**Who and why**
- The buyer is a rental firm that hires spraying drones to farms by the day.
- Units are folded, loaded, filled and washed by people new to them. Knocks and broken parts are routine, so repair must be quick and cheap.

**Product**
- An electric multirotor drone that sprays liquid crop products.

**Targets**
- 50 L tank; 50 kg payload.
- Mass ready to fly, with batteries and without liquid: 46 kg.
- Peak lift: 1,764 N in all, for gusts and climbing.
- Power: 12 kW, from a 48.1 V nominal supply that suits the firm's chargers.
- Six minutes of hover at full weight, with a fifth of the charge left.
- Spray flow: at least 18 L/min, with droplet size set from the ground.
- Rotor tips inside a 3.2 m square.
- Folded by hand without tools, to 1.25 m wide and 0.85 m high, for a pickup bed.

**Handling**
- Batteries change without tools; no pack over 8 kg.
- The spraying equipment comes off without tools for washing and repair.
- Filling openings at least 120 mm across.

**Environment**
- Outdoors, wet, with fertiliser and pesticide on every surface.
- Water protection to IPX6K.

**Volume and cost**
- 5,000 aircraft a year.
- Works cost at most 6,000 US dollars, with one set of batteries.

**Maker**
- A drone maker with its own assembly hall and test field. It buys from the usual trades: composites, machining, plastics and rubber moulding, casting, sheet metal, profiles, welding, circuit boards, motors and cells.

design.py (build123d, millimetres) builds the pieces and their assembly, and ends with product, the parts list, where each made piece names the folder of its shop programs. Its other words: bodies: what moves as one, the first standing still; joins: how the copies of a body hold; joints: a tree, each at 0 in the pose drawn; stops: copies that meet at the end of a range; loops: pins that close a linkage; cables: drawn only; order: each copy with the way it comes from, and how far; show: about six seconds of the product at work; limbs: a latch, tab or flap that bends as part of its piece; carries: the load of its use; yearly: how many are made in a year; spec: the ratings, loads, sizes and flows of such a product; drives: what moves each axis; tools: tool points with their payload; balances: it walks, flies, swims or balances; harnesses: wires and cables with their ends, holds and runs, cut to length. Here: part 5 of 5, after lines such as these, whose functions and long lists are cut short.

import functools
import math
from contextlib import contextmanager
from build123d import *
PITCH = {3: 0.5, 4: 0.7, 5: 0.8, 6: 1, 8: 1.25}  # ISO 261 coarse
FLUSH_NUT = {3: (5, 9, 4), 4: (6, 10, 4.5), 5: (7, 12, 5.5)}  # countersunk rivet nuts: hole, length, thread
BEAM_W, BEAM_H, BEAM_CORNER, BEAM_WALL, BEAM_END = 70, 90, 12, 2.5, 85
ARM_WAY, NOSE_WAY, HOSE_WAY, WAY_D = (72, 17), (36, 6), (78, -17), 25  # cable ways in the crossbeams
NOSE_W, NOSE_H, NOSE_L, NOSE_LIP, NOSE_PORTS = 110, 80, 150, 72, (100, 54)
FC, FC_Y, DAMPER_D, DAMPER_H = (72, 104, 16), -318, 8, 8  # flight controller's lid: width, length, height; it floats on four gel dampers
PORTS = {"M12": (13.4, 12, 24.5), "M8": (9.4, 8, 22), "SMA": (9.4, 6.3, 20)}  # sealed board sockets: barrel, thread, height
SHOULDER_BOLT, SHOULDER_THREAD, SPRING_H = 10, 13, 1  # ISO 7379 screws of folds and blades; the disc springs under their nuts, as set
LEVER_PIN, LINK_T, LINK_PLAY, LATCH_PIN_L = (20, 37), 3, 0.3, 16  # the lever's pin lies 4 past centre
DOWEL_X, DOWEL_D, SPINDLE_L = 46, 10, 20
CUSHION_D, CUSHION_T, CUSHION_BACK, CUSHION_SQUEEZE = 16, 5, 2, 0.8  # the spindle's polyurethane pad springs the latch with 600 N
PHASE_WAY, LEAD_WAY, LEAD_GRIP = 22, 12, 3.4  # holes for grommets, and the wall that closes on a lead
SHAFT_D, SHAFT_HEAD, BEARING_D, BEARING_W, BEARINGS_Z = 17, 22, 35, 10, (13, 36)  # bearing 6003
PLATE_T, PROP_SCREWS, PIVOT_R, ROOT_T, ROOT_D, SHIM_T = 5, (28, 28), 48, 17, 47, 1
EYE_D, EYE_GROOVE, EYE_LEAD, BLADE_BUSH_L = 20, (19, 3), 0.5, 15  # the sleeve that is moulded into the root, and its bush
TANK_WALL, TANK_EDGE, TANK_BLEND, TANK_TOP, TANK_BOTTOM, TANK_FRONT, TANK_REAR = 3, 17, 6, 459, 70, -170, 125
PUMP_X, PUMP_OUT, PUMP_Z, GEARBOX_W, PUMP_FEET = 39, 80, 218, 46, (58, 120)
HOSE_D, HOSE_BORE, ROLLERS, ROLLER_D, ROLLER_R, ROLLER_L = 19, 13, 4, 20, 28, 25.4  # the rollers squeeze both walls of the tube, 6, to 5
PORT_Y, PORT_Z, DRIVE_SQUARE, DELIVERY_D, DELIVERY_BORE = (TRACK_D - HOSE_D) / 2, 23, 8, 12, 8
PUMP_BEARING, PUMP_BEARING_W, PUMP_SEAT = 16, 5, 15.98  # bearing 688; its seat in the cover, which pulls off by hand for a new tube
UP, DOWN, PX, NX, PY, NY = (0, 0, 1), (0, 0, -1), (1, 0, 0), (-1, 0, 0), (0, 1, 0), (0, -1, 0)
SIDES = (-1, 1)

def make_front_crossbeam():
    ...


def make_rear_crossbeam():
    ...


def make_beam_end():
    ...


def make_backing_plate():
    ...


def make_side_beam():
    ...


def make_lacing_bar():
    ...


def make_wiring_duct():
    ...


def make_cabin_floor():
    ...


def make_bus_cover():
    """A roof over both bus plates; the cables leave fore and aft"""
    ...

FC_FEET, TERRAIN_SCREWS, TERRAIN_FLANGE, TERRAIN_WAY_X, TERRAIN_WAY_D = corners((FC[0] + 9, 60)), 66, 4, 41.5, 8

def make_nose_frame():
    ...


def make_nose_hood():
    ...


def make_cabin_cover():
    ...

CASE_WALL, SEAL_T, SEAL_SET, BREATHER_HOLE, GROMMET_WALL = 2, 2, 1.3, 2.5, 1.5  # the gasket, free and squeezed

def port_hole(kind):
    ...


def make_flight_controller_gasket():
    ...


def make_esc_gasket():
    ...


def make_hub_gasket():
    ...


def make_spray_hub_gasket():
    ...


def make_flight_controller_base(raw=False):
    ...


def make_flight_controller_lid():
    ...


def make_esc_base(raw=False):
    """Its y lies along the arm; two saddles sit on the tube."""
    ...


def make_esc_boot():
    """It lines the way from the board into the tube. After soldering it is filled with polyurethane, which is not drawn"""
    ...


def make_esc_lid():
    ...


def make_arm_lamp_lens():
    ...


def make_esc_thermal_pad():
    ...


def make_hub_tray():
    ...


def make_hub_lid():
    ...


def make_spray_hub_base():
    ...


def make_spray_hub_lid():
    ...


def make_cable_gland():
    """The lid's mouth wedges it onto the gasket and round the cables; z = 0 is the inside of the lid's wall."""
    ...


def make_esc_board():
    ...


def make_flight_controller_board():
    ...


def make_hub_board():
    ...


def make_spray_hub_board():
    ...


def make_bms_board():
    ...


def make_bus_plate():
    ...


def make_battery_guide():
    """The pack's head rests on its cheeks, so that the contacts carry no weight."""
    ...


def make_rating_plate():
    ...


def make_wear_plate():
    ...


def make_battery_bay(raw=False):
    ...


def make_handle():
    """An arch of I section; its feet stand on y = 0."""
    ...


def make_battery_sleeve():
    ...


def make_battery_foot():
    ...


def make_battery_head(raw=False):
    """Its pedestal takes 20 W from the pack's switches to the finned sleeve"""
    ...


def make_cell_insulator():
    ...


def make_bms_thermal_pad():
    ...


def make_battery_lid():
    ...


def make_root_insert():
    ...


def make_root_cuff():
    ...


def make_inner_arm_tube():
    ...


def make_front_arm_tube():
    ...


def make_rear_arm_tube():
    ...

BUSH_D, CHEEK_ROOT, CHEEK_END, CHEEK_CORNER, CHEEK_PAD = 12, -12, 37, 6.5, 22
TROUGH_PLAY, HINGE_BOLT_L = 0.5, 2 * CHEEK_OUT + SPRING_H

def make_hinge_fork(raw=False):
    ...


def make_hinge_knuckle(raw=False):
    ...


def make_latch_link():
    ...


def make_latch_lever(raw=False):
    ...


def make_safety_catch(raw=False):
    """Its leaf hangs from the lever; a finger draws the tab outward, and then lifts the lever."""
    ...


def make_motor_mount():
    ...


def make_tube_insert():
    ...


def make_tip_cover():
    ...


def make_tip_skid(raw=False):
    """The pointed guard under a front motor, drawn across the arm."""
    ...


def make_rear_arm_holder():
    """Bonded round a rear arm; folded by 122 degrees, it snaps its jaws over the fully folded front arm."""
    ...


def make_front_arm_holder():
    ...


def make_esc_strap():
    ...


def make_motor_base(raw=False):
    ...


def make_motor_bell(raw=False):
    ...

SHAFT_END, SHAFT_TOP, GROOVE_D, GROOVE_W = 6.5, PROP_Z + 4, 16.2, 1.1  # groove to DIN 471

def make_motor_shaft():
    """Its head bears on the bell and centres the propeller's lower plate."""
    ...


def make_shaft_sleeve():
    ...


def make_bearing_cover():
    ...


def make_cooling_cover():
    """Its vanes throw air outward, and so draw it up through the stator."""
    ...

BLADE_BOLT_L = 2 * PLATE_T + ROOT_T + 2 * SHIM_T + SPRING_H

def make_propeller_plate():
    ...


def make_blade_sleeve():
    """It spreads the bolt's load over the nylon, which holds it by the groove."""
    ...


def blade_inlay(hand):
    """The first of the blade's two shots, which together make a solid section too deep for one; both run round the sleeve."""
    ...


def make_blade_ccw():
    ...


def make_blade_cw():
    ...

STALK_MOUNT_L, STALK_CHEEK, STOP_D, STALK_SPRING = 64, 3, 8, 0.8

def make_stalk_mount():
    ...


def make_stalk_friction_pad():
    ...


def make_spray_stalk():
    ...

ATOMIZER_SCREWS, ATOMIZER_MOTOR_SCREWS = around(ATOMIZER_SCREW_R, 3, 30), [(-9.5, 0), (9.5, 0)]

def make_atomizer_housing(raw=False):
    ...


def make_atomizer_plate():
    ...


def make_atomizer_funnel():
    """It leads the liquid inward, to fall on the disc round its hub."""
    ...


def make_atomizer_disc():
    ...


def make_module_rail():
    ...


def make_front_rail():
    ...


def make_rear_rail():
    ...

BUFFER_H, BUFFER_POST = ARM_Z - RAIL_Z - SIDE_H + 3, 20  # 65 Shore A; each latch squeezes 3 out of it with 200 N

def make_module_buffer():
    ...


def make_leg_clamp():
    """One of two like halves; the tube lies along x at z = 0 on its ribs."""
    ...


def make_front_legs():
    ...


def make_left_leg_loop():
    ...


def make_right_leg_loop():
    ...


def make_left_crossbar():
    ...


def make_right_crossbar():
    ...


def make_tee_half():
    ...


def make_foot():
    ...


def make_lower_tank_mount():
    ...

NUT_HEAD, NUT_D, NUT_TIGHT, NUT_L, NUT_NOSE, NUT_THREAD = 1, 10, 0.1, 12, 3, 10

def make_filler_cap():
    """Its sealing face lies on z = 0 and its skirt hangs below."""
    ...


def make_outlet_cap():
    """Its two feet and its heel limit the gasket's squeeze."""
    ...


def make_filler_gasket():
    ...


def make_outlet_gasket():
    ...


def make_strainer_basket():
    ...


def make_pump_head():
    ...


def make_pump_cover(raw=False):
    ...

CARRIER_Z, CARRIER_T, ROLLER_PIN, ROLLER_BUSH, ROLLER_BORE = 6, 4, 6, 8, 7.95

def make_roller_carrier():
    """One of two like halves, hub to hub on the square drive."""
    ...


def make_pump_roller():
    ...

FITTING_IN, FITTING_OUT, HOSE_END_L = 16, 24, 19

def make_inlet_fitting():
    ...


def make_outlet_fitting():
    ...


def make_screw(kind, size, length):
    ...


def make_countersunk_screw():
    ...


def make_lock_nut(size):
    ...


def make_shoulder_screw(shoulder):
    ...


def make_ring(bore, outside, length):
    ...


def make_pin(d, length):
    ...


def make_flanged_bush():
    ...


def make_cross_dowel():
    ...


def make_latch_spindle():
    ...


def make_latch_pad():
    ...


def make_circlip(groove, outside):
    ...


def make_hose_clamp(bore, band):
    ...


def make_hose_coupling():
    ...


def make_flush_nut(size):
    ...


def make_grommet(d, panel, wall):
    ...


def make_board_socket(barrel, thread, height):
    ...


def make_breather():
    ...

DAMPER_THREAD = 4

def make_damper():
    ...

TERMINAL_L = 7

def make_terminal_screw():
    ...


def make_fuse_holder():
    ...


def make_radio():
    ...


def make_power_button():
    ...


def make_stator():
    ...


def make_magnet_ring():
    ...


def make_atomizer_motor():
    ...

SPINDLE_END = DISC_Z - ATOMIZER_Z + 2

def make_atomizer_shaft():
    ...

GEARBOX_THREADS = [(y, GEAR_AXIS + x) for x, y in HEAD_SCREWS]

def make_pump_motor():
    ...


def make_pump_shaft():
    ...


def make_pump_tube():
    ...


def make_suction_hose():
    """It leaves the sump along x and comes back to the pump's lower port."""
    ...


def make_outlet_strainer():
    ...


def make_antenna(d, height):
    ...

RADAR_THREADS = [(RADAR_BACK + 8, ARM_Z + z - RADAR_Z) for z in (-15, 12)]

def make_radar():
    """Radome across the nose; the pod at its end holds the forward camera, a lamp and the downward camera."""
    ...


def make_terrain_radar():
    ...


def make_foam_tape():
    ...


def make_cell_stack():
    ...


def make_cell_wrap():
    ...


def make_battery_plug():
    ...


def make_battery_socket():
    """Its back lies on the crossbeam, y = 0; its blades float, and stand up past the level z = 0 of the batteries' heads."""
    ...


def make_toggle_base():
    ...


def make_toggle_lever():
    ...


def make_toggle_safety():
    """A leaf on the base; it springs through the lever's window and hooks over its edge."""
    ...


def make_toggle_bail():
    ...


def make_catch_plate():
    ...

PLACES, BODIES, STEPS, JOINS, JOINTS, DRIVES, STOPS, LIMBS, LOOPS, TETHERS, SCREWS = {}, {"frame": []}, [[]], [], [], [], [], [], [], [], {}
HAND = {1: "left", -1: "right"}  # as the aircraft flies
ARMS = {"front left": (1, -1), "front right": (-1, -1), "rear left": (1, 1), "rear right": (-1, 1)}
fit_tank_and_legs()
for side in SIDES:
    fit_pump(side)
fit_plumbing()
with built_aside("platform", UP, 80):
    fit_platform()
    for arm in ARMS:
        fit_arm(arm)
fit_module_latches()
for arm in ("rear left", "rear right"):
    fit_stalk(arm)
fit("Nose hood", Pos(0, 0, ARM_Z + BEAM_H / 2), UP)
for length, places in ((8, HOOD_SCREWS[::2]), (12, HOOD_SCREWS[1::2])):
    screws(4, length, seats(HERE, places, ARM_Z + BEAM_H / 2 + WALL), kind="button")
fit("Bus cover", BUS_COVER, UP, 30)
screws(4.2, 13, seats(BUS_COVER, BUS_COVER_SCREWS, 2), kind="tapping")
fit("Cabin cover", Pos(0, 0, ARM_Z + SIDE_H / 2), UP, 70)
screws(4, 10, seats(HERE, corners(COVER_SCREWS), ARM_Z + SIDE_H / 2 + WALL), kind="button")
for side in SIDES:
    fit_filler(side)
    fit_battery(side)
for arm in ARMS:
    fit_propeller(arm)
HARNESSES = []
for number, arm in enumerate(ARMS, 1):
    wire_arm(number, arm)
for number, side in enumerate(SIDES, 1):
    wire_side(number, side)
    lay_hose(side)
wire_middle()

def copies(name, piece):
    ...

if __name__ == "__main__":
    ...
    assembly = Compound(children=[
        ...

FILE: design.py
        *copies("Module rail", make_module_rail()),  # Module rail
        *copies("Cap screw M5x14, nylon patch", make_screw("cap", 5, 14)),  # Cap screw M5x14, nylon patch
        *copies("Front rail", make_front_rail()),  # Front rail
        *copies("Rear rail", make_rear_rail()),  # Rear rail
        *copies("Lower tank mount", make_lower_tank_mount()),  # Lower tank mount
        *copies("Leg clamp", make_leg_clamp()),  # Leg clamp
        *copies("Right crossbar", make_right_crossbar()),  # Right crossbar
        *copies("Right leg loop", make_right_leg_loop()),  # Right leg loop
        *copies("Left crossbar", make_left_crossbar()),  # Left crossbar
        *copies("Left leg loop", make_left_leg_loop()),  # Left leg loop
        *copies("Front legs", make_front_legs()),  # Front legs
        *copies("Cap screw M5x50, nylon patch", make_screw("cap", 5, 50)),  # Cap screw M5x50, nylon patch
        *copies("Lock nut M5", make_lock_nut(5)),  # Lock nut M5
        *copies("Tee half", make_tee_half()),  # Tee half
        *copies("Cap screw M4x45, nylon patch", make_screw("cap", 4, 45)),  # Cap screw M4x45, nylon patch
        *copies("Lock nut M4", make_lock_nut(4)),  # Lock nut M4
        *copies("Foot", make_foot()),  # Foot
        *copies("Module buffer", make_module_buffer()),  # Module buffer
        *copies("Buffer post", make_ring(5.3, 10, BUFFER_POST)),  # Buffer post
        *copies("Cap screw M5x30, nylon patch", make_screw("cap", 5, 30)),  # Cap screw M5x30, nylon patch
        *copies("Pump gear motor", make_pump_motor()),  # Pump gear motor
        *copies("Pump shaft", make_pump_shaft()),  # Pump shaft
        *copies("Pump head", make_pump_head()),  # Pump head
        *copies("Button screw M4x10, nylon patch", make_screw("button", 4, 10)),  # Button screw M4x10, nylon patch
        *copies("Roller carrier", make_roller_carrier()),  # Roller carrier
        *copies("Roller pin", make_pin(ROLLER_PIN, 32)),  # Roller pin
        *copies("Pump roller", make_pump_roller()),  # Pump roller

        *copies("Roller bush", make_ring(ROLLER_PIN + 0.05, ROLLER_BUSH, 10)),  # Roller bush
        *copies("Carrier spacer", make_ring(8.2, 12, 2.5)),  # Carrier spacer
        *copies("Pump bearing outer ring", make_ring(10.7, PUMP_BEARING, PUMP_BEARING_W)),  # Pump bearing outer ring
        *copies("Pump bearing inner ring", make_ring(8, 10.6, PUMP_BEARING_W)),  # Pump bearing inner ring
        *copies("Pump tube", make_pump_tube()),  # Pump tube
        *copies("Hose clamp", make_hose_clamp(17.6, 7)),  # Hose clamp
        *copies("Inlet fitting", make_inlet_fitting()),  # Inlet fitting
        *copies("Outlet fitting", make_outlet_fitting()),  # Outlet fitting
        *copies("Delivery hose end", make_ring(DELIVERY_BORE, DELIVERY_D, HOSE_END_L)),  # Delivery hose end
        *copies("Hose coupling", make_hose_coupling()),  # Hose coupling
        *copies("Small hose clamp", make_hose_clamp(11.4, 7)),  # Small hose clamp
        *copies("Pump cover", make_pump_cover()),  # Pump cover
        *copies("Tapping screw 2.9x9.5", make_screw("tapping", 2.9, 9.5)),  # Tapping screw 2.9x9.5
        *copies("Outlet strainer", make_outlet_strainer()),  # Outlet strainer
        *copies("Outlet cap", make_outlet_cap()),  # Outlet cap
        *copies("Outlet gasket", make_outlet_gasket()),  # Outlet gasket
        *copies("Cap screw M5x20, nylon patch", make_screw("cap", 5, 20)),  # Cap screw M5x20, nylon patch
        *copies("Suction hose", make_suction_hose()),  # Suction hose
        *copies("Spray hub base", make_spray_hub_base()),  # Spray hub base
        *copies("Spray hub board", make_spray_hub_board()),  # Spray hub board
        *copies("Spray hub lid", make_spray_hub_lid()),  # Spray hub lid
        *copies("Cable gland", make_cable_gland()),  # Cable gland
        *copies("Spray hub gasket", make_spray_hub_gasket()),  # Spray hub gasket
        *copies("Front crossbeam", make_front_crossbeam()),  # Front crossbeam
        *copies("Beam end", make_beam_end()),  # Beam end
        *copies("Backing plate", make_backing_plate()),  # Backing plate
        *copies("Rivet nut M3", make_flush_nut(3)),  # Rivet nut M3
        *copies("Rivet nut M4", make_flush_nut(4)),  # Rivet nut M4
        *copies("Grommet", make_grommet(WAY_D, BEAM_WALL, 2)),  # Grommet
        *copies("Nose frame", make_nose_frame()),  # Nose frame
        *copies("Side beam", make_side_beam()),  # Side beam
        *copies("Lacing bar", make_lacing_bar()),  # Lacing bar
        *copies("Rear crossbeam", make_rear_crossbeam()),  # Rear crossbeam
        *copies("Rivet nut M5", make_flush_nut(5)),  # Rivet nut M5
        *copies("Wiring duct", make_wiring_duct()),  # Wiring duct
        *copies("Cap screw M4x8, nylon patch", make_screw("cap", 4, 8)),  # Cap screw M4x8, nylon patch
        *copies("Cabin floor", make_cabin_floor()),  # Cabin floor
        *copies("Bus plate", make_bus_plate()),  # Bus plate
        *copies("Bus cover", make_bus_cover()),  # Bus cover
        *copies("Tapping screw 4.2x16", make_screw("tapping", 4.2, 16)),  # Tapping screw 4.2x16
        *copies("Terminal screw", make_terminal_screw()),  # Terminal screw
        *copies("Hub tray", make_hub_tray()),  # Hub tray
        *copies("Hub board", make_hub_board()),  # Hub board
        *copies("Hub lid", make_hub_lid()),  # Hub lid
        *copies("Hub gasket", make_hub_gasket()),  # Hub gasket
        *copies("Button screw M4x12, nylon patch", make_screw("button", 4, 12)),  # Button screw M4x12, nylon patch
        *copies("Small grommet", make_grommet(TERRAIN_WAY_D, 3, 1.5)),  # Small grommet
        *copies("Power button", make_power_button()),  # Power button
        *copies("Radio", make_radio()),  # Radio
        *copies("Fuse holder", make_fuse_holder()),  # Fuse holder
        *copies("Damper", make_damper()),  # Damper
        *copies("Breather", make_breather()),  # Breather
        *copies("SMA socket", make_board_socket(*PORTS["SMA"])),  # SMA socket
        *copies("M12 socket", make_board_socket(*PORTS["M12"])),  # M12 socket
        *copies("M8 socket", make_board_socket(*PORTS["M8"])),  # M8 socket
        *copies("Lead grommet", make_grommet(LEAD_WAY, 3.2, LEAD_GRIP)),  # Lead grommet
        *copies("Phase grommet", make_grommet(PHASE_WAY, 4.8, GROMMET_WALL)),  # Phase grommet
        *copies("Socket grommet 16", make_grommet(port_hole("M12"), CASE_WALL, GROMMET_WALL)),  # Socket grommet 16
        *copies("Socket grommet 12", make_grommet(port_hole("M8"), CASE_WALL, GROMMET_WALL)),  # Socket grommet 12
        *copies("Flight controller base", make_flight_controller_base()),  # Flight controller base
        *copies("Button screw M3x6, nylon patch", make_screw("button", 3, 6)),  # Button screw M3x6, nylon patch
        *copies("Button screw M3x8, nylon patch", make_screw("button", 3, 8)),  # Button screw M3x8, nylon patch
        *copies("Flight controller board", make_flight_controller_board()),  # Flight controller board
        *copies("Cap screw M3x6, nylon patch", make_screw("cap", 3, 6)),  # Cap screw M3x6, nylon patch
        *copies("Flight controller lid", make_flight_controller_lid()),  # Flight controller lid
        *copies("Flight controller gasket", make_flight_controller_gasket()),  # Flight controller gasket
        *copies("Terrain radar", make_terrain_radar()),  # Terrain radar
        *copies("Button screw M4x8, nylon patch", make_screw("button", 4, 8)),  # Button screw M4x8, nylon patch
        *copies("Radar and camera unit", make_radar()),  # Radar and camera unit
        *copies("Cap screw M4x14, nylon patch", make_screw("cap", 4, 14)),  # Cap screw M4x14, nylon patch
        *copies("RTK antenna", make_antenna(28, 52)),  # RTK antenna
        *copies("Cap screw M3x12, nylon patch", make_screw("cap", 3, 12)),  # Cap screw M3x12, nylon patch
        *copies("Radio antenna", make_antenna(24, 84)),  # Radio antenna
        *copies("Battery socket", make_battery_socket()),  # Battery socket
        *copies("Battery bay", make_battery_bay()),  # Battery bay
        *copies("Rating plate", make_rating_plate()),  # Rating plate
        *copies("Tapping screw 2.9x6.5", make_screw("tapping", 2.9, 6.5)),  # Tapping screw 2.9x6.5
        *copies("Wear plate", make_wear_plate()),  # Wear plate
        *copies("Button screw M3x5, nylon patch", make_screw("button", 3, 5)),  # Button screw M3x5, nylon patch
        *copies("Battery guide", make_battery_guide()),  # Battery guide
        *copies("Handle", make_handle()),  # Handle
        *copies("Handle screw", make_countersunk_screw()),  # Handle screw
        *copies("Cap screw M5x16, nylon patch", make_screw("cap", 5, 16)),  # Cap screw M5x16, nylon patch
        *copies("Inner arm tube", make_inner_arm_tube()),  # Inner arm tube
        *copies("Root insert", make_root_insert()),  # Root insert
        *copies("Root cuff", make_root_cuff()),  # Root cuff
        *copies("Hinge fork", make_hinge_fork()),  # Hinge fork
        *copies("Button screw M4x6, nylon patch", make_screw("button", 4, 6)),  # Button screw M4x6, nylon patch
        *copies("Hinge bush", make_flanged_bush()),  # Hinge bush
        *copies("Front arm tube", make_front_arm_tube()),  # Front arm tube
        *copies("Hinge knuckle", make_hinge_knuckle()),  # Hinge knuckle
        *copies("Front arm holder", make_front_arm_holder()),  # Front arm holder
        *copies("Tube insert", make_tube_insert()),  # Tube insert
        *copies("Motor mount", make_motor_mount()),  # Motor mount
        *copies("Hinge bolt", make_shoulder_screw(HINGE_BOLT_L)),  # Hinge bolt
        *copies("Latch link", make_latch_link()),  # Latch link
        *copies("Latch lever", make_latch_lever()),  # Latch lever
        *copies("Safety catch", make_safety_catch()),  # Safety catch
        *copies("Latch pin", make_pin(5, LATCH_PIN_L)),  # Latch pin
        *copies("Latch spindle", make_latch_spindle()),  # Latch spindle
        *copies("Latch pad", make_latch_pad()),  # Latch pad
        *copies("Cross dowel", make_cross_dowel()),  # Cross dowel
        *copies("Motor base", make_motor_base()),  # Motor base
        *copies("Motor bearing outer ring", make_ring(23.3, BEARING_D, BEARING_W)),  # Motor bearing outer ring
        *copies("Motor bearing inner ring", make_ring(SHAFT_D, 22.8, BEARING_W)),  # Motor bearing inner ring
        *copies("Motor stator", make_stator()),  # Motor stator
        *copies("Motor bell", make_motor_bell()),  # Motor bell
        *copies("Motor magnet ring", make_magnet_ring()),  # Motor magnet ring
        *copies("Motor shaft", make_motor_shaft()),  # Motor shaft
        *copies("Shaft sleeve", make_shaft_sleeve()),  # Shaft sleeve
        *copies("Circlip", make_circlip(GROOVE_D, 20.4)),  # Circlip
        *copies("Bearing cover", make_bearing_cover()),  # Bearing cover
        *copies("Cooling cover", make_cooling_cover()),  # Cooling cover
        *copies("Cap screw M6x16, nylon patch", make_screw("cap", 6, 16)),  # Cap screw M6x16, nylon patch
        *copies("ESC base", make_esc_base()),  # ESC base
        *copies("ESC boot", make_esc_boot()),  # ESC boot
        *copies("ESC strap", make_esc_strap()),  # ESC strap
        *copies("Foam tape", make_foam_tape()),  # Foam tape
        *copies("ESC thermal pad", make_esc_thermal_pad()),  # ESC thermal pad
        *copies("ESC board", make_esc_board()),  # ESC board
        *copies("ESC lid", make_esc_lid()),  # ESC lid
        *copies("ESC gasket", make_esc_gasket()),  # ESC gasket
        *copies("Arm lamp lens", make_arm_lamp_lens()),  # Arm lamp lens
        *copies("Tip cover", make_tip_cover()),  # Tip cover
        *copies("Tip skid", make_tip_skid()),  # Tip skid
        *copies("Rear arm tube", make_rear_arm_tube()),  # Rear arm tube
        *copies("Rear arm holder", make_rear_arm_holder()),  # Rear arm holder
        *copies("Catch plate", make_catch_plate()),  # Catch plate
        *copies("Module latch base", make_toggle_base()),  # Module latch base
        *copies("Module latch lever", make_toggle_lever()),  # Module latch lever
        *copies("Module latch safety", make_toggle_safety()),  # Module latch safety
        *copies("Module latch bail", make_toggle_bail()),  # Module latch bail
        *copies("Stalk mount", make_stalk_mount()),  # Stalk mount
        *copies("Stalk stop pin", make_pin(STOP_D, 40)),  # Stalk stop pin
        *copies("Atomizer plate", make_atomizer_plate()),  # Atomizer plate
        *copies("Atomizer motor", make_atomizer_motor()),  # Atomizer motor
        *copies("Atomizer shaft", make_atomizer_shaft()),  # Atomizer shaft
        *copies("Atomizer funnel", make_atomizer_funnel()),  # Atomizer funnel
        *copies("Atomizer housing", make_atomizer_housing()),  # Atomizer housing
        *copies("Tapping screw 2.9x13", make_screw("tapping", 2.9, 13)),  # Tapping screw 2.9x13
        *copies("Atomizer disc", make_atomizer_disc()),  # Atomizer disc
        *copies("Spray stalk", make_spray_stalk()),  # Spray stalk
        *copies("Cap screw M4x40, nylon patch", make_screw("cap", 4, 40)),  # Cap screw M4x40, nylon patch
        *copies("Stalk friction pad", make_stalk_friction_pad()),  # Stalk friction pad
        *copies("Cap screw M6x50, nylon patch", make_screw("cap", 6, 50)),  # Cap screw M6x50, nylon patch
        *copies("Stalk disc spring", make_ring(6.2, 12.5, STALK_SPRING)),  # Stalk disc spring
        *copies("Lock nut M6", make_lock_nut(6)),  # Lock nut M6
        *copies("Nose hood", make_nose_hood()),  # Nose hood
        *copies("Cabin cover", make_cabin_cover()),  # Cabin cover
        *copies("Strainer basket", make_strainer_basket()),  # Strainer basket
        *copies("Filler cap", make_filler_cap()),  # Filler cap
        *copies("Filler gasket", make_filler_gasket()),  # Filler gasket
        *copies("Battery sleeve", make_battery_sleeve()),  # Battery sleeve
        *copies("Battery foot", make_battery_foot()),  # Battery foot
        *copies("Cell wrap", make_cell_wrap()),  # Cell wrap
        *copies("Battery cells", make_cell_stack()),  # Battery cells
        *copies("Cell insulator", make_cell_insulator()),  # Cell insulator
        *copies("Battery head", make_battery_head()),  # Battery head
        *copies("BMS thermal pad", make_bms_thermal_pad()),  # BMS thermal pad
        *copies("Battery plug", make_battery_plug()),  # Battery plug
        *copies("BMS board", make_bms_board()),  # BMS board
        *copies("Battery lid", make_battery_lid()),  # Battery lid
        *copies("Tapping screw 4.2x13", make_screw("tapping", 4.2, 13)),  # Tapping screw 4.2x13
        *copies("Propeller plate", make_propeller_plate()),  # Propeller plate
        *copies("Blade bolt", make_shoulder_screw(BLADE_BOLT_L)),  # Blade bolt
        *copies("Blade washer", make_ring(10.3, 30, SHIM_T)),  # Blade washer
        *copies("Blade CCW", make_blade_ccw()),  # Blade CCW
        *copies("Blade inlay CCW", blade_inlay(1)),  # Blade inlay CCW
        *copies("Blade sleeve", make_blade_sleeve()),  # Blade sleeve
        *copies("Blade bush", make_ring(10.04, BUSH_D, BLADE_BUSH_L)),  # Blade bush
        *copies("Propeller spacer", make_ring(5.3, 10, ROOT_T + 2 * SHIM_T)),  # Propeller spacer
        *copies("Disc spring", make_ring(10.2, 20, 1)),  # Disc spring
        *copies("Lock nut M8", make_lock_nut(8)),  # Lock nut M8
        *copies("Cap screw M5x40, nylon patch", make_screw("cap", 5, 40)),  # Cap screw M5x40, nylon patch
        *copies("Blade CW", make_blade_cw()),  # Blade CW
        *copies("Blade inlay CW", blade_inlay(-1)),  # Blade inlay CW
    ])


# ---------------------------------------------------------------- product
def thread(male, d, start, end, pitch=None):
    return {"male": male, "d": d, "pitch": pitch or PITCH[d], "from": tuple(start), "to": tuple(end)}


def unit(name, finish, grams, **more):
    return {"bought": name, "finish": finish, "grams": grams, **({"material": "stainless steel 304"} if finish == "stainless steel" else {}), **more}


def screw_entry(kind, size, length):
    return {"bought": {"cap": "ISO4762 M", "button": "ISO7380 M", "tapping": "TAPPING "}[kind] + f"{size}x{length}", **STAINLESS}


def shoulder_screw_entry(length):
    return unit(f"hardened shoulder screw {SHOULDER_BOLT} x {length}, M8, ISO 7379", "stainless steel", round(14 + 0.6 * length), material="stainless steel 420",
                threads=[thread(True, 8, (0, 0, -length), (0, 0, -length - SHOULDER_THREAD))])


def flush_nut_entry(size):
    _, length, threaded = FLUSH_NUT[size]
    return unit(f"blind rivet nut M{size}, small countersunk head, sheet 0.5-3", "stainless steel", round(0.07 * size ** 2, 1), threads=[thread(False, size, (0, 0, threaded - length), (0, 0, -length))])


STAINLESS = {"material": "stainless steel 304", "finish": "stainless steel"}
AL6061 = {"material": "aluminium 6061-T6", "finish": "black anodised"}
AL6063 = {"material": "aluminium 6063-T6", "finish": "black anodised"}
DIE_CAST = {"material": "aluminium A380", "finish": "black paint"}
NYLON = {"material": "PA6-GF30", "finish": "black plastic"}
ROTOR_MOTOR = "frameless outrunner motor 13627, 36 slots, 42 poles, 60 KV, 48 V 4 kW, sensorless"  # wound for 80 A in a loaded hover
PUMP_MOTOR = "brushless worm gear motor with driver and Hall encoder, 48 V 180 W, 8:1, 600 rpm, 2 N m"
ATOMIZER_MOTOR = "sealed brushless motor 32 x 68 with driver, 48 V 300 W, 0.15 N m, 16000 rpm"
MODULE_LATCH = "toggle latch 75 x 25 with safety catch, wire bail, 750 N"
LATCH_SPINDLE = "thrust spindle M6 x 20 with nylon patch and bonded polyurethane pad 16 x 5, 90 Shore A"


def running(rotors, discs, pumps):
    """Turns that the rotors, the atomizers and the pumps have made."""
    return {**{f"{arm} rotor": 360 * rotors for arm in ARMS}, **{f"rear {hand} atomizer": 360 * discs for hand in HAND.values()},
            **{f"{hand} pump": 360 * pumps for hand in HAND.values()}}


product = {
    "name": "Agricultural spraying quadcopter drone, 50 L",
    "yearly": 5000,
    "pieces": {
        "Tank": {"folder": "tank", "material": "HDPE", "finish": "#f0eee8 plastic"},
        "Lead bracket": {"folder": "lead_bracket", "material": "aluminium 5052-H32", "finish": "black anodised"},
        "Module rail": {"folder": "module_rail", **AL6063},
        "Front rail": {"folder": "front_rail", **AL6061},
        "Rear rail": {"folder": "rear_rail", **AL6061},
        "Lower tank mount": {"folder": "lower_tank_mount", **AL6061},
        "Leg clamp": {"folder": "leg_clamp", **NYLON},
        "Right crossbar": {"folder": "right_crossbar", **AL6061},
        "Right leg loop": {"folder": "right_leg_loop", **AL6061},
        "Left crossbar": {"folder": "left_crossbar", **AL6061},
        "Left leg loop": {"folder": "left_leg_loop", **AL6061},
        "Front legs": {"folder": "front_legs", **AL6061},
        "Tee half": {"folder": "tee_half", **NYLON},
        "Foot": {"folder": "foot", "material": "rubber EPDM", "finish": "black rubber"},
        "Module buffer": {"folder": "module_buffer", "material": "rubber EPDM", "finish": "black rubber"},
        "Pump head": {"folder": "pump_head", **NYLON},
        "Roller carrier": {"folder": "roller_carrier", **NYLON},
        "Pump roller": {"folder": "pump_roller", "material": "acetal (POM)", "finish": "white plastic"},
        "Inlet fitting": {"folder": "inlet_fitting", "material": "PP", "finish": "black plastic"},
        "Outlet fitting": {"folder": "outlet_fitting", "material": "PP", "finish": "black plastic"},
        "Pump cover": {"folder": "pump_cover", **NYLON},
        "Outlet cap": {"folder": "outlet_cap", "material": "PP", "finish": "black plastic"},
        "Outlet gasket": {"folder": "outlet_gasket", "material": "foam", "finish": "black EPDM foam"},
        "Spray hub base": {"folder": "spray_hub_base", **NYLON},
        "Spray hub board": {"folder": "spray_hub_board", "material": "FR4"},
        "Spray hub lid": {"folder": "spray_hub_lid", **NYLON},
        "Cable gland": {"folder": "cable_gland", "material": "rubber EPDM", "finish": "black rubber"},
        "Spray hub gasket": {"folder": "spray_hub_gasket", "material": "foam", "finish": "black EPDM foam"},
        "Front crossbeam": {"folder": "front_crossbeam", **AL6061},
        "Beam end": {"folder": "beam_end", **AL6061},
        "Backing plate": {"folder": "backing_plate", **AL6061},
        "Nose frame": {"folder": "nose_frame", **AL6063},
        "Side beam": {"folder": "side_beam", **AL6063},
        "Lacing bar": {"folder": "lacing_bar", "material": "aluminium 5052-H32", "finish": "black anodised"},
        "Rear crossbeam": {"folder": "rear_crossbeam", **AL6061},
        "Wiring duct": {"folder": "wiring_duct", "material": "PVC", "finish": "black plastic"},
        "Cabin floor": {"folder": "cabin_floor", "material": "PA6-GF30 V0", "finish": "black plastic"},
        "Bus plate": {"folder": "bus_plate", "material": "copper", "finish": "copper"},
        "Bus cover": {"folder": "bus_cover", "material": "PC-ABS V0", "finish": "black plastic"},
        "Hub tray": {"folder": "hub_tray", **NYLON},
        "Hub board": {"folder": "hub_board", "material": "FR4"},
        "Hub lid": {"folder": "hub_lid", **NYLON},
        "Hub gasket": {"folder": "hub_gasket", "material": "foam", "finish": "black EPDM foam"},
        "Flight controller base": {"folder": "flight_controller_base", "material": "aluminium A380", "finish": "aluminium"},
        "Flight controller board": {"folder": "flight_controller_board", "material": "FR4"},
        "Flight controller lid": {"folder": "flight_controller_lid", "material": "aluminium A380", "finish": "aluminium"},
        "Flight controller gasket": {"folder": "flight_controller_gasket", "material": "foam", "finish": "black EPDM foam"},
        "Battery bay": {"folder": "battery_bay", **NYLON},
        "Rating plate": {"folder": "rating_plate", "material": "aluminium 5052-H32", "finish": "black anodised"},
        "Wear plate": {"folder": "wear_plate", "material": "aluminium 5052-H32", "finish": "black anodised"},
        "Battery guide": {"folder": "battery_guide", **NYLON},
        "Handle": {"folder": "handle", **NYLON},
        "Inner arm tube": {"folder": "inner_arm_tube", "material": "aluminium 7075-T6", "finish": "black anodised"},
        "Root insert": {"folder": "root_insert", **AL6061},
        "Root cuff": {"folder": "root_cuff", **NYLON},
        "Hinge fork": {"folder": "hinge_fork", **DIE_CAST},
        "Front arm tube": {"folder": "front_arm_tube", "material": "aluminium 7075-T6", "finish": "black anodised"},
        "Hinge knuckle": {"folder": "hinge_knuckle", **DIE_CAST},
        "Front arm holder": {"folder": "front_arm_holder", "material": "PA6", "finish": "black plastic"},
        "Tube insert": {"folder": "tube_insert", **AL6061},
        "Motor mount": {"folder": "motor_mount", **AL6061},
        "Latch link": {"folder": "latch_link", "material": "aluminium 6061-T6", "finish": "aluminium"},
        "Latch lever": {"folder": "latch_lever", "material": "aluminium A380", "finish": "#c8142d paint"},
        "Safety catch": {"folder": "safety_catch", "material": "PA6", "finish": "#c8142d plastic"},
        "Motor base": {"folder": "motor_base", **DIE_CAST},
        "Motor bell": {"folder": "motor_bell", **DIE_CAST},
        "Motor shaft": {"folder": "motor_shaft", "material": "stainless steel 420", "finish": "stainless steel"},
        "Shaft sleeve": {"folder": "shaft_sleeve", "material": "phosphor bronze", "finish": "bronze"},
        "Bearing cover": {"folder": "bearing_cover", **NYLON},
        "Cooling cover": {"folder": "cooling_cover", **NYLON},
        "ESC base": {"folder": "esc_base", **DIE_CAST},
        "ESC boot": {"folder": "esc_boot", "material": "rubber EPDM", "finish": "black rubber"},
        "ESC strap": {"folder": "esc_strap", **AL6063},
        "ESC thermal pad": {"folder": "esc_thermal_pad", "material": "silicone", "finish": "grey rubber"},
        "ESC board": {"folder": "esc_board", "material": "FR4"},
        "ESC lid": {"folder": "esc_lid", **DIE_CAST},
        "ESC gasket": {"folder": "esc_gasket", "material": "foam", "finish": "black EPDM foam"},
        "Arm lamp lens": {"folder": "arm_lamp_lens", "material": "PC", "finish": "#2fa860 plastic"},
        "Tip cover": {"folder": "tip_cover", "material": "ASA", "finish": "#c8142d plastic"},
        "Tip skid": {"folder": "tip_skid", **NYLON},
        "Rear arm tube": {"folder": "rear_arm_tube", "material": "aluminium 7075-T6", "finish": "black anodised"},
        "Rear arm holder": {"folder": "rear_arm_holder", **NYLON},
        "Stalk mount": {"folder": "stalk_mount", **AL6061},
        "Atomizer plate": {"folder": "atomizer_plate", **NYLON},
        "Atomizer funnel": {"folder": "atomizer_funnel", **NYLON},
        "Atomizer housing": {"folder": "atomizer_housing", **NYLON},
        "Atomizer disc": {"folder": "atomizer_disc", **NYLON},
        "Spray stalk": {"folder": "spray_stalk", **AL6061},
        "Stalk friction pad": {"folder": "stalk_friction_pad", "material": "PA6", "finish": "black plastic"},
        "Nose hood": {"folder": "nose_hood", "material": "ASA", "finish": "#c8142d plastic"},
        "Cabin cover": {"folder": "cabin_cover", "material": "ASA", "finish": "#701a32 plastic"},
        "Strainer basket": {"folder": "strainer_basket", "material": "PP", "finish": "white plastic"},
        "Filler cap": {"folder": "filler_cap", "material": "PP", "finish": "#3a1626 plastic"},
        "Filler gasket": {"folder": "filler_gasket", "material": "foam", "finish": "black EPDM foam"},
        "Battery sleeve": {"folder": "battery_sleeve", "material": "aluminium 6063-T6", "finish": "aluminium"},
        "Battery foot": {"folder": "battery_foot", "material": "PC-ABS V0", "finish": "black plastic"},
        "Cell insulator": {"folder": "cell_insulator", "material": "PC V0", "finish": "black plastic"},
        "Battery head": {"folder": "battery_head", **DIE_CAST},
        "BMS thermal pad": {"folder": "bms_thermal_pad", "material": "silicone", "finish": "grey rubber"},
        "BMS board": {"folder": "bms_board", "material": "FR4"},
        "Battery lid": {"folder": "battery_lid", "material": "PC-ABS V0", "finish": "black plastic"},
        "Propeller plate": {"folder": "propeller_plate", **AL6061},
        "Blade sleeve": {"folder": "blade_sleeve", **AL6061},
        "Blade CCW": {"folder": "blade_ccw", **NYLON},
        "Blade inlay CCW": {"folder": "blade_inlay_ccw", **NYLON},
        "Blade CW": {"folder": "blade_cw", **NYLON},
        "Blade inlay CW": {"folder": "blade_inlay_cw", **NYLON},
        "Tank insert": unit("blind heat-set insert M5, knurled and barbed, 10 x 13", "stainless steel", 6, threads=[thread(False, 5, (0, 0, NUT_HEAD), (0, 0, -NUT_THREAD))]),
        "Level sensor": unit("capacitive level probe 375 mm, plug seal 16, two-hole flange, 5 V", "black plastic", 60),
        "Vent valve": unit("push-in two-way tank vent valve for a 12 mm hole, 2.5 to 3 mm wall", "#c8142d rubber", 10, material="rubber EPDM"),
        "Lock nut M5": {"bought": "ISO7040 M5", **STAINLESS},
        "Lock nut M4": {"bought": "ISO10511 M4", **STAINLESS},
        "Buffer post": unit("aluminium spacer 10 x 5.3 x 20", "aluminium", 3),
        "Pump gear motor": unit(PUMP_MOTOR, "black paint", 960, threads=[thread(False, 4, (-GEARBOX_W / 2, y, z), (GEARBOX_W / 2, y, z)) for y, z in GEARBOX_THREADS]),
        "Pump shaft": unit(PUMP_MOTOR, "stainless steel", 70),
        "Roller pin": {"bought": "ISO2338 6x32", **STAINLESS},
        "Roller bush": unit("wrapped plain bush 6 x 8 x 10, PTFE-lined bronze", "bronze", 1.6),
        "Carrier spacer": unit("nylon spacer 12 x 8.2 x 2.5", "white plastic", 0.2, material="PA6"),
        "Pump bearing outer ring": {"bought": "BEARING 688"},
        "Pump bearing inner ring": {"bought": "BEARING 688"},
        "Pump tube": unit("peristaltic pump tube 13 x 19", "#e6e2dc rubber", 38, material="silicone", tube=HOSE_D),
        "Hose clamp": unit("stepless ear hose clamp 19.8, band 7 x 0.6", "stainless steel", 3),
        "Delivery hose end": unit("reinforced silicone hose 8 x 12", "black rubber", 1.4, material="silicone"),
        "Hose coupling": unit("self-sealing push-in coupling for a 12 mm stem, 8 mm barb, FKM seals", "black plastic", 14, material="acetal (POM)"),
        "Small hose clamp": unit("stepless ear hose clamp 13.3, band 7 x 0.6", "stainless steel", 2),
        "Outlet strainer": unit("thimble strainer 40 x 45, 50 mesh", "stainless steel", 8),
        "Suction hose": unit("silicone hose 13 x 18", "#e6e2dc rubber", 45, material="silicone"),
        "Rivet nut M3": flush_nut_entry(3),
        "Rivet nut M4": flush_nut_entry(4),
        "Grommet": unit("rubber grommet for a 25 mm hole, 21 bore, 2.5 mm panel", "black rubber", 2, material="rubber EPDM"),
        "Rivet nut M5": flush_nut_entry(5),
        "Terminal screw": unit("terminal screw M5 x 8 with captive conical spring washer, DIN 6900-5", "stainless steel", 3.4, threads=[thread(True, 5, (0, 0, 0), (0, 0, -TERMINAL_L))]),
        "Small grommet": unit("rubber grommet for a 8 mm hole, 5 bore, 3 mm panel", "black rubber", 0.6, material="rubber EPDM"),
        "Power button": unit("snap-in push button 12 mm, IP67, with red and green lamp and leads", "black plastic", 5),
        "Radio": unit("sealed video and data radio, 2.4 GHz, 20 Mbit/s, Ethernet and serial, 12 V 7 W", "aluminium", 75),
        "Fuse holder": unit("sealed blade fuse holder with AWG14 leads and 15 A 58 V fuse", "black plastic", 14),
        "Damper": unit("silicone gel bobbin mount 8 x 8, M3 stud and socket, 1 N/mm", "black rubber", 1.5,
                       threads=[thread(True, 3, (0, 0, 0), (0, 0, -DAMPER_THREAD)), thread(False, 3, (0, 0, DAMPER_H), (0, 0, DAMPER_H - DAMPER_THREAD))]),
        "Breather": unit("membrane vent 8 on a self-adhesive polyester backing, IP67", "black plastic", 0.03, material="PET"),
        "SMA socket": unit("sealed SMA board socket, long barrel", "brass", 5),
        "M12 socket": unit("sealed M12 power board socket, IEC 61076-2-111, L or M coded, 63 V", "black plastic", 8),
        "M8 socket": unit("sealed M8 board socket, IEC 61076-2-104, 3 to 5 pins, 4 A", "black plastic", 3),
        "Lead grommet": unit("rubber grommet for a 12 mm hole, 9 bore, 3.2 mm panel", "black rubber", 0.7, material="rubber EPDM"),
        "Phase grommet": unit("rubber grommet for a 22 mm hole, 19 bore, 4.8 mm panel", "black rubber", 1.5, material="rubber EPDM"),
        "Socket grommet 16": unit("rubber grommet for a 16 mm hole, 13 bore, 2 mm panel", "black rubber", 0.9, material="rubber EPDM"),
        "Socket grommet 12": unit("rubber grommet for a 12 mm hole, 9 bore, 2 mm panel", "black rubber", 0.6, material="rubber EPDM"),
        "Terrain radar": unit("terrain radar module, 12 V 2 W, CAN", "black plastic", 70),
        "Radar and camera unit": unit("imaging radar 1.5 to 80 m with two cameras and lamp, CAN and Ethernet, 12 V 14 W", "black plastic", 520,
                                      threads=[thread(False, 4, (s * (NOSE_W / 2 - 2), y, z), (s * (NOSE_W / 2 - 16), y, z)) for s in SIDES for y, z in RADAR_THREADS]),
        "RTK antenna": unit("helical RTK antenna with lead, flange mount", "black plastic", 30),
        "Radio antenna": unit("2.4 GHz post antenna with lead, flange mount", "black plastic", 35),
        "Battery socket": unit("six-blade battery socket, floating 1 mm, 60 V 200 A, with leads", "black plastic", 85),
        "Handle screw": unit("countersunk tapping screw 4.2 x 13", "stainless steel", 1.3, threads=[thread(True, 4.2, (0, 0, -2.5), (0, 0, -13), -1.4)]),
        "Hinge bush": unit("flanged plain bush 10 x 12 x 9, PTFE-lined bronze", "bronze", 3),
        "Hinge bolt": shoulder_screw_entry(HINGE_BOLT_L),
        "Latch pin": {"bought": "ISO2338 5x16", **STAINLESS},
        "Latch spindle": unit(LATCH_SPINDLE, "stainless steel", 7, threads=[thread(True, 6, (0, 0, CUSHION_T + CUSHION_BACK), (0, 0, CUSHION_T + CUSHION_BACK + SPINDLE_L))]),
        "Latch pad": unit(LATCH_SPINDLE, "black rubber", 1.2, material="TPU"),
        "Cross dowel": unit("cross dowel barrel nut M6, 10 x 16, slotted", "stainless steel", 8,
                            threads=[thread(False, 6, (-DOWEL_D / 2, 0, LATCH_PIN_L / 2), (DOWEL_D / 2, 0, LATCH_PIN_L / 2))]),
        "Motor bearing outer ring": {"bought": "BEARING 6003"},
        "Motor bearing inner ring": {"bought": "BEARING 6003"},
        "Motor stator": unit(ROTOR_MOTOR, "copper", 920),
        "Motor magnet ring": unit(ROTOR_MOTOR, "blackened steel", 560),
        "Circlip": unit("shaft circlip DIN 471 17 x 1, groove 16.2 x 1.1", "stainless steel", 1, material="stainless spring steel 301", flexible=True),
        "Foam tape": unit("self-adhesive EPDM foam tape 25 x 3, 40 long", "black EPDM foam", 0.5, material="foam"),
        "Catch plate": unit("catch plate for toggle latch 75, 25 wide, 1000 N", "stainless steel", 5),
        "Module latch base": unit(MODULE_LATCH, "stainless steel", 9),
        "Module latch lever": unit(MODULE_LATCH, "stainless steel", 12),
        "Module latch safety": unit(MODULE_LATCH, "stainless steel", 0.4, material="stainless spring steel 301", flexible=True),
        "Module latch bail": unit(MODULE_LATCH, "stainless steel", 5),
        "Stalk stop pin": unit("hardened dowel pin 8 m6 x 40, ISO 8734 C1", "stainless steel", 16, material="stainless steel 420"),
        "Atomizer motor": unit(ATOMIZER_MOTOR, "aluminium", 235, threads=[thread(False, 3, (x, y, 0), (x, y, 5)) for x, y in ATOMIZER_MOTOR_SCREWS]),
        "Atomizer shaft": unit(ATOMIZER_MOTOR, "stainless steel", 7, threads=[thread(False, 3, (0, 0, SPINDLE_END), (0, 0, SPINDLE_END + 8))]),
        "Stalk disc spring": unit("disc spring DIN 2093 12.5 x 6.2 x 0.7, free height 1, 660 N", "stainless steel", 0.5),
        "Lock nut M6": {"bought": "ISO7040 M6", **STAINLESS},
        "Cell wrap": unit("PET insulating sleeve, 0.3 mm", "blue plastic", 37, material="PET"),
        "Battery cells": unit("lithium polymer battery cells, 13S stack, 48.1 V 20 Ah, with 25 mm2 flexible leads, thermistor and balance leads", "aluminium", 5500),
        "Battery plug": unit("six-way battery receptacle, 60 V 200 A, board mount", "black plastic", 40),
        "Blade bolt": shoulder_screw_entry(BLADE_BOLT_L),
        "Blade washer": unit("nylon washer 10.3 x 30 x 1", "white plastic", 0.7, material="PA6"),
        "Blade bush": unit("wrapped plain bush 10 x 12 x 15, PTFE-lined bronze", "bronze", 3.8),
        "Propeller spacer": unit("aluminium spacer 10 x 5.3 x 19", "aluminium", 2.9),
        "Disc spring": unit("disc spring DIN 2093 20 x 10.2 x 0.8, free height 1.35", "stainless steel", 1.5),
        "Lock nut M8": {"bought": "ISO7040 M8", **STAINLESS},
        **{name: screw_entry(*screw) for name, screw in SCREWS.items()}},
    "bodies": BODIES,
    "joins": JOINS,
    "joints": JOINTS,
    "stops": STOPS,
    "limbs": LIMBS,
    "loops": LOOPS,
    "cables": TETHERS,
    "drives": DRIVES,
    "tools": [{"on": "Tank-1", "at": [0, 0, TANK_TOP], "payload_kg": 50}],
    "carries": [{"on": ["Tank-1"], "newtons": 490}],
    "balances": True,
    "harnesses": HARNESSES,
    "order": STEPS[0],
    "show": [{"move": running(1, 0, 0), "seconds": 1.5}, {"move": running(4, 4, 0), "seconds": 1.5, "steady": True}, {"move": running(10, 12, 3), "seconds": 3, "steady": True}],
    "spec": {"grams": 46000, "volts": 48.1, "watts": 12000, "use": "aircraft, outdoor, wet", "rpm": 2150,
             "loads": [{"on": f"Motor base-{k}", "newtons": 441, "way": UP} for k in (1, 3)],  # a rotor's peak thrust
             "flows": [{"of": "water", "bar": 0.05, "in": [0, 0, PUMP_Z], "out": tuple(inlet.position), "bore": 8} for inlet in PLACES["Inlet fitting"]]},
}
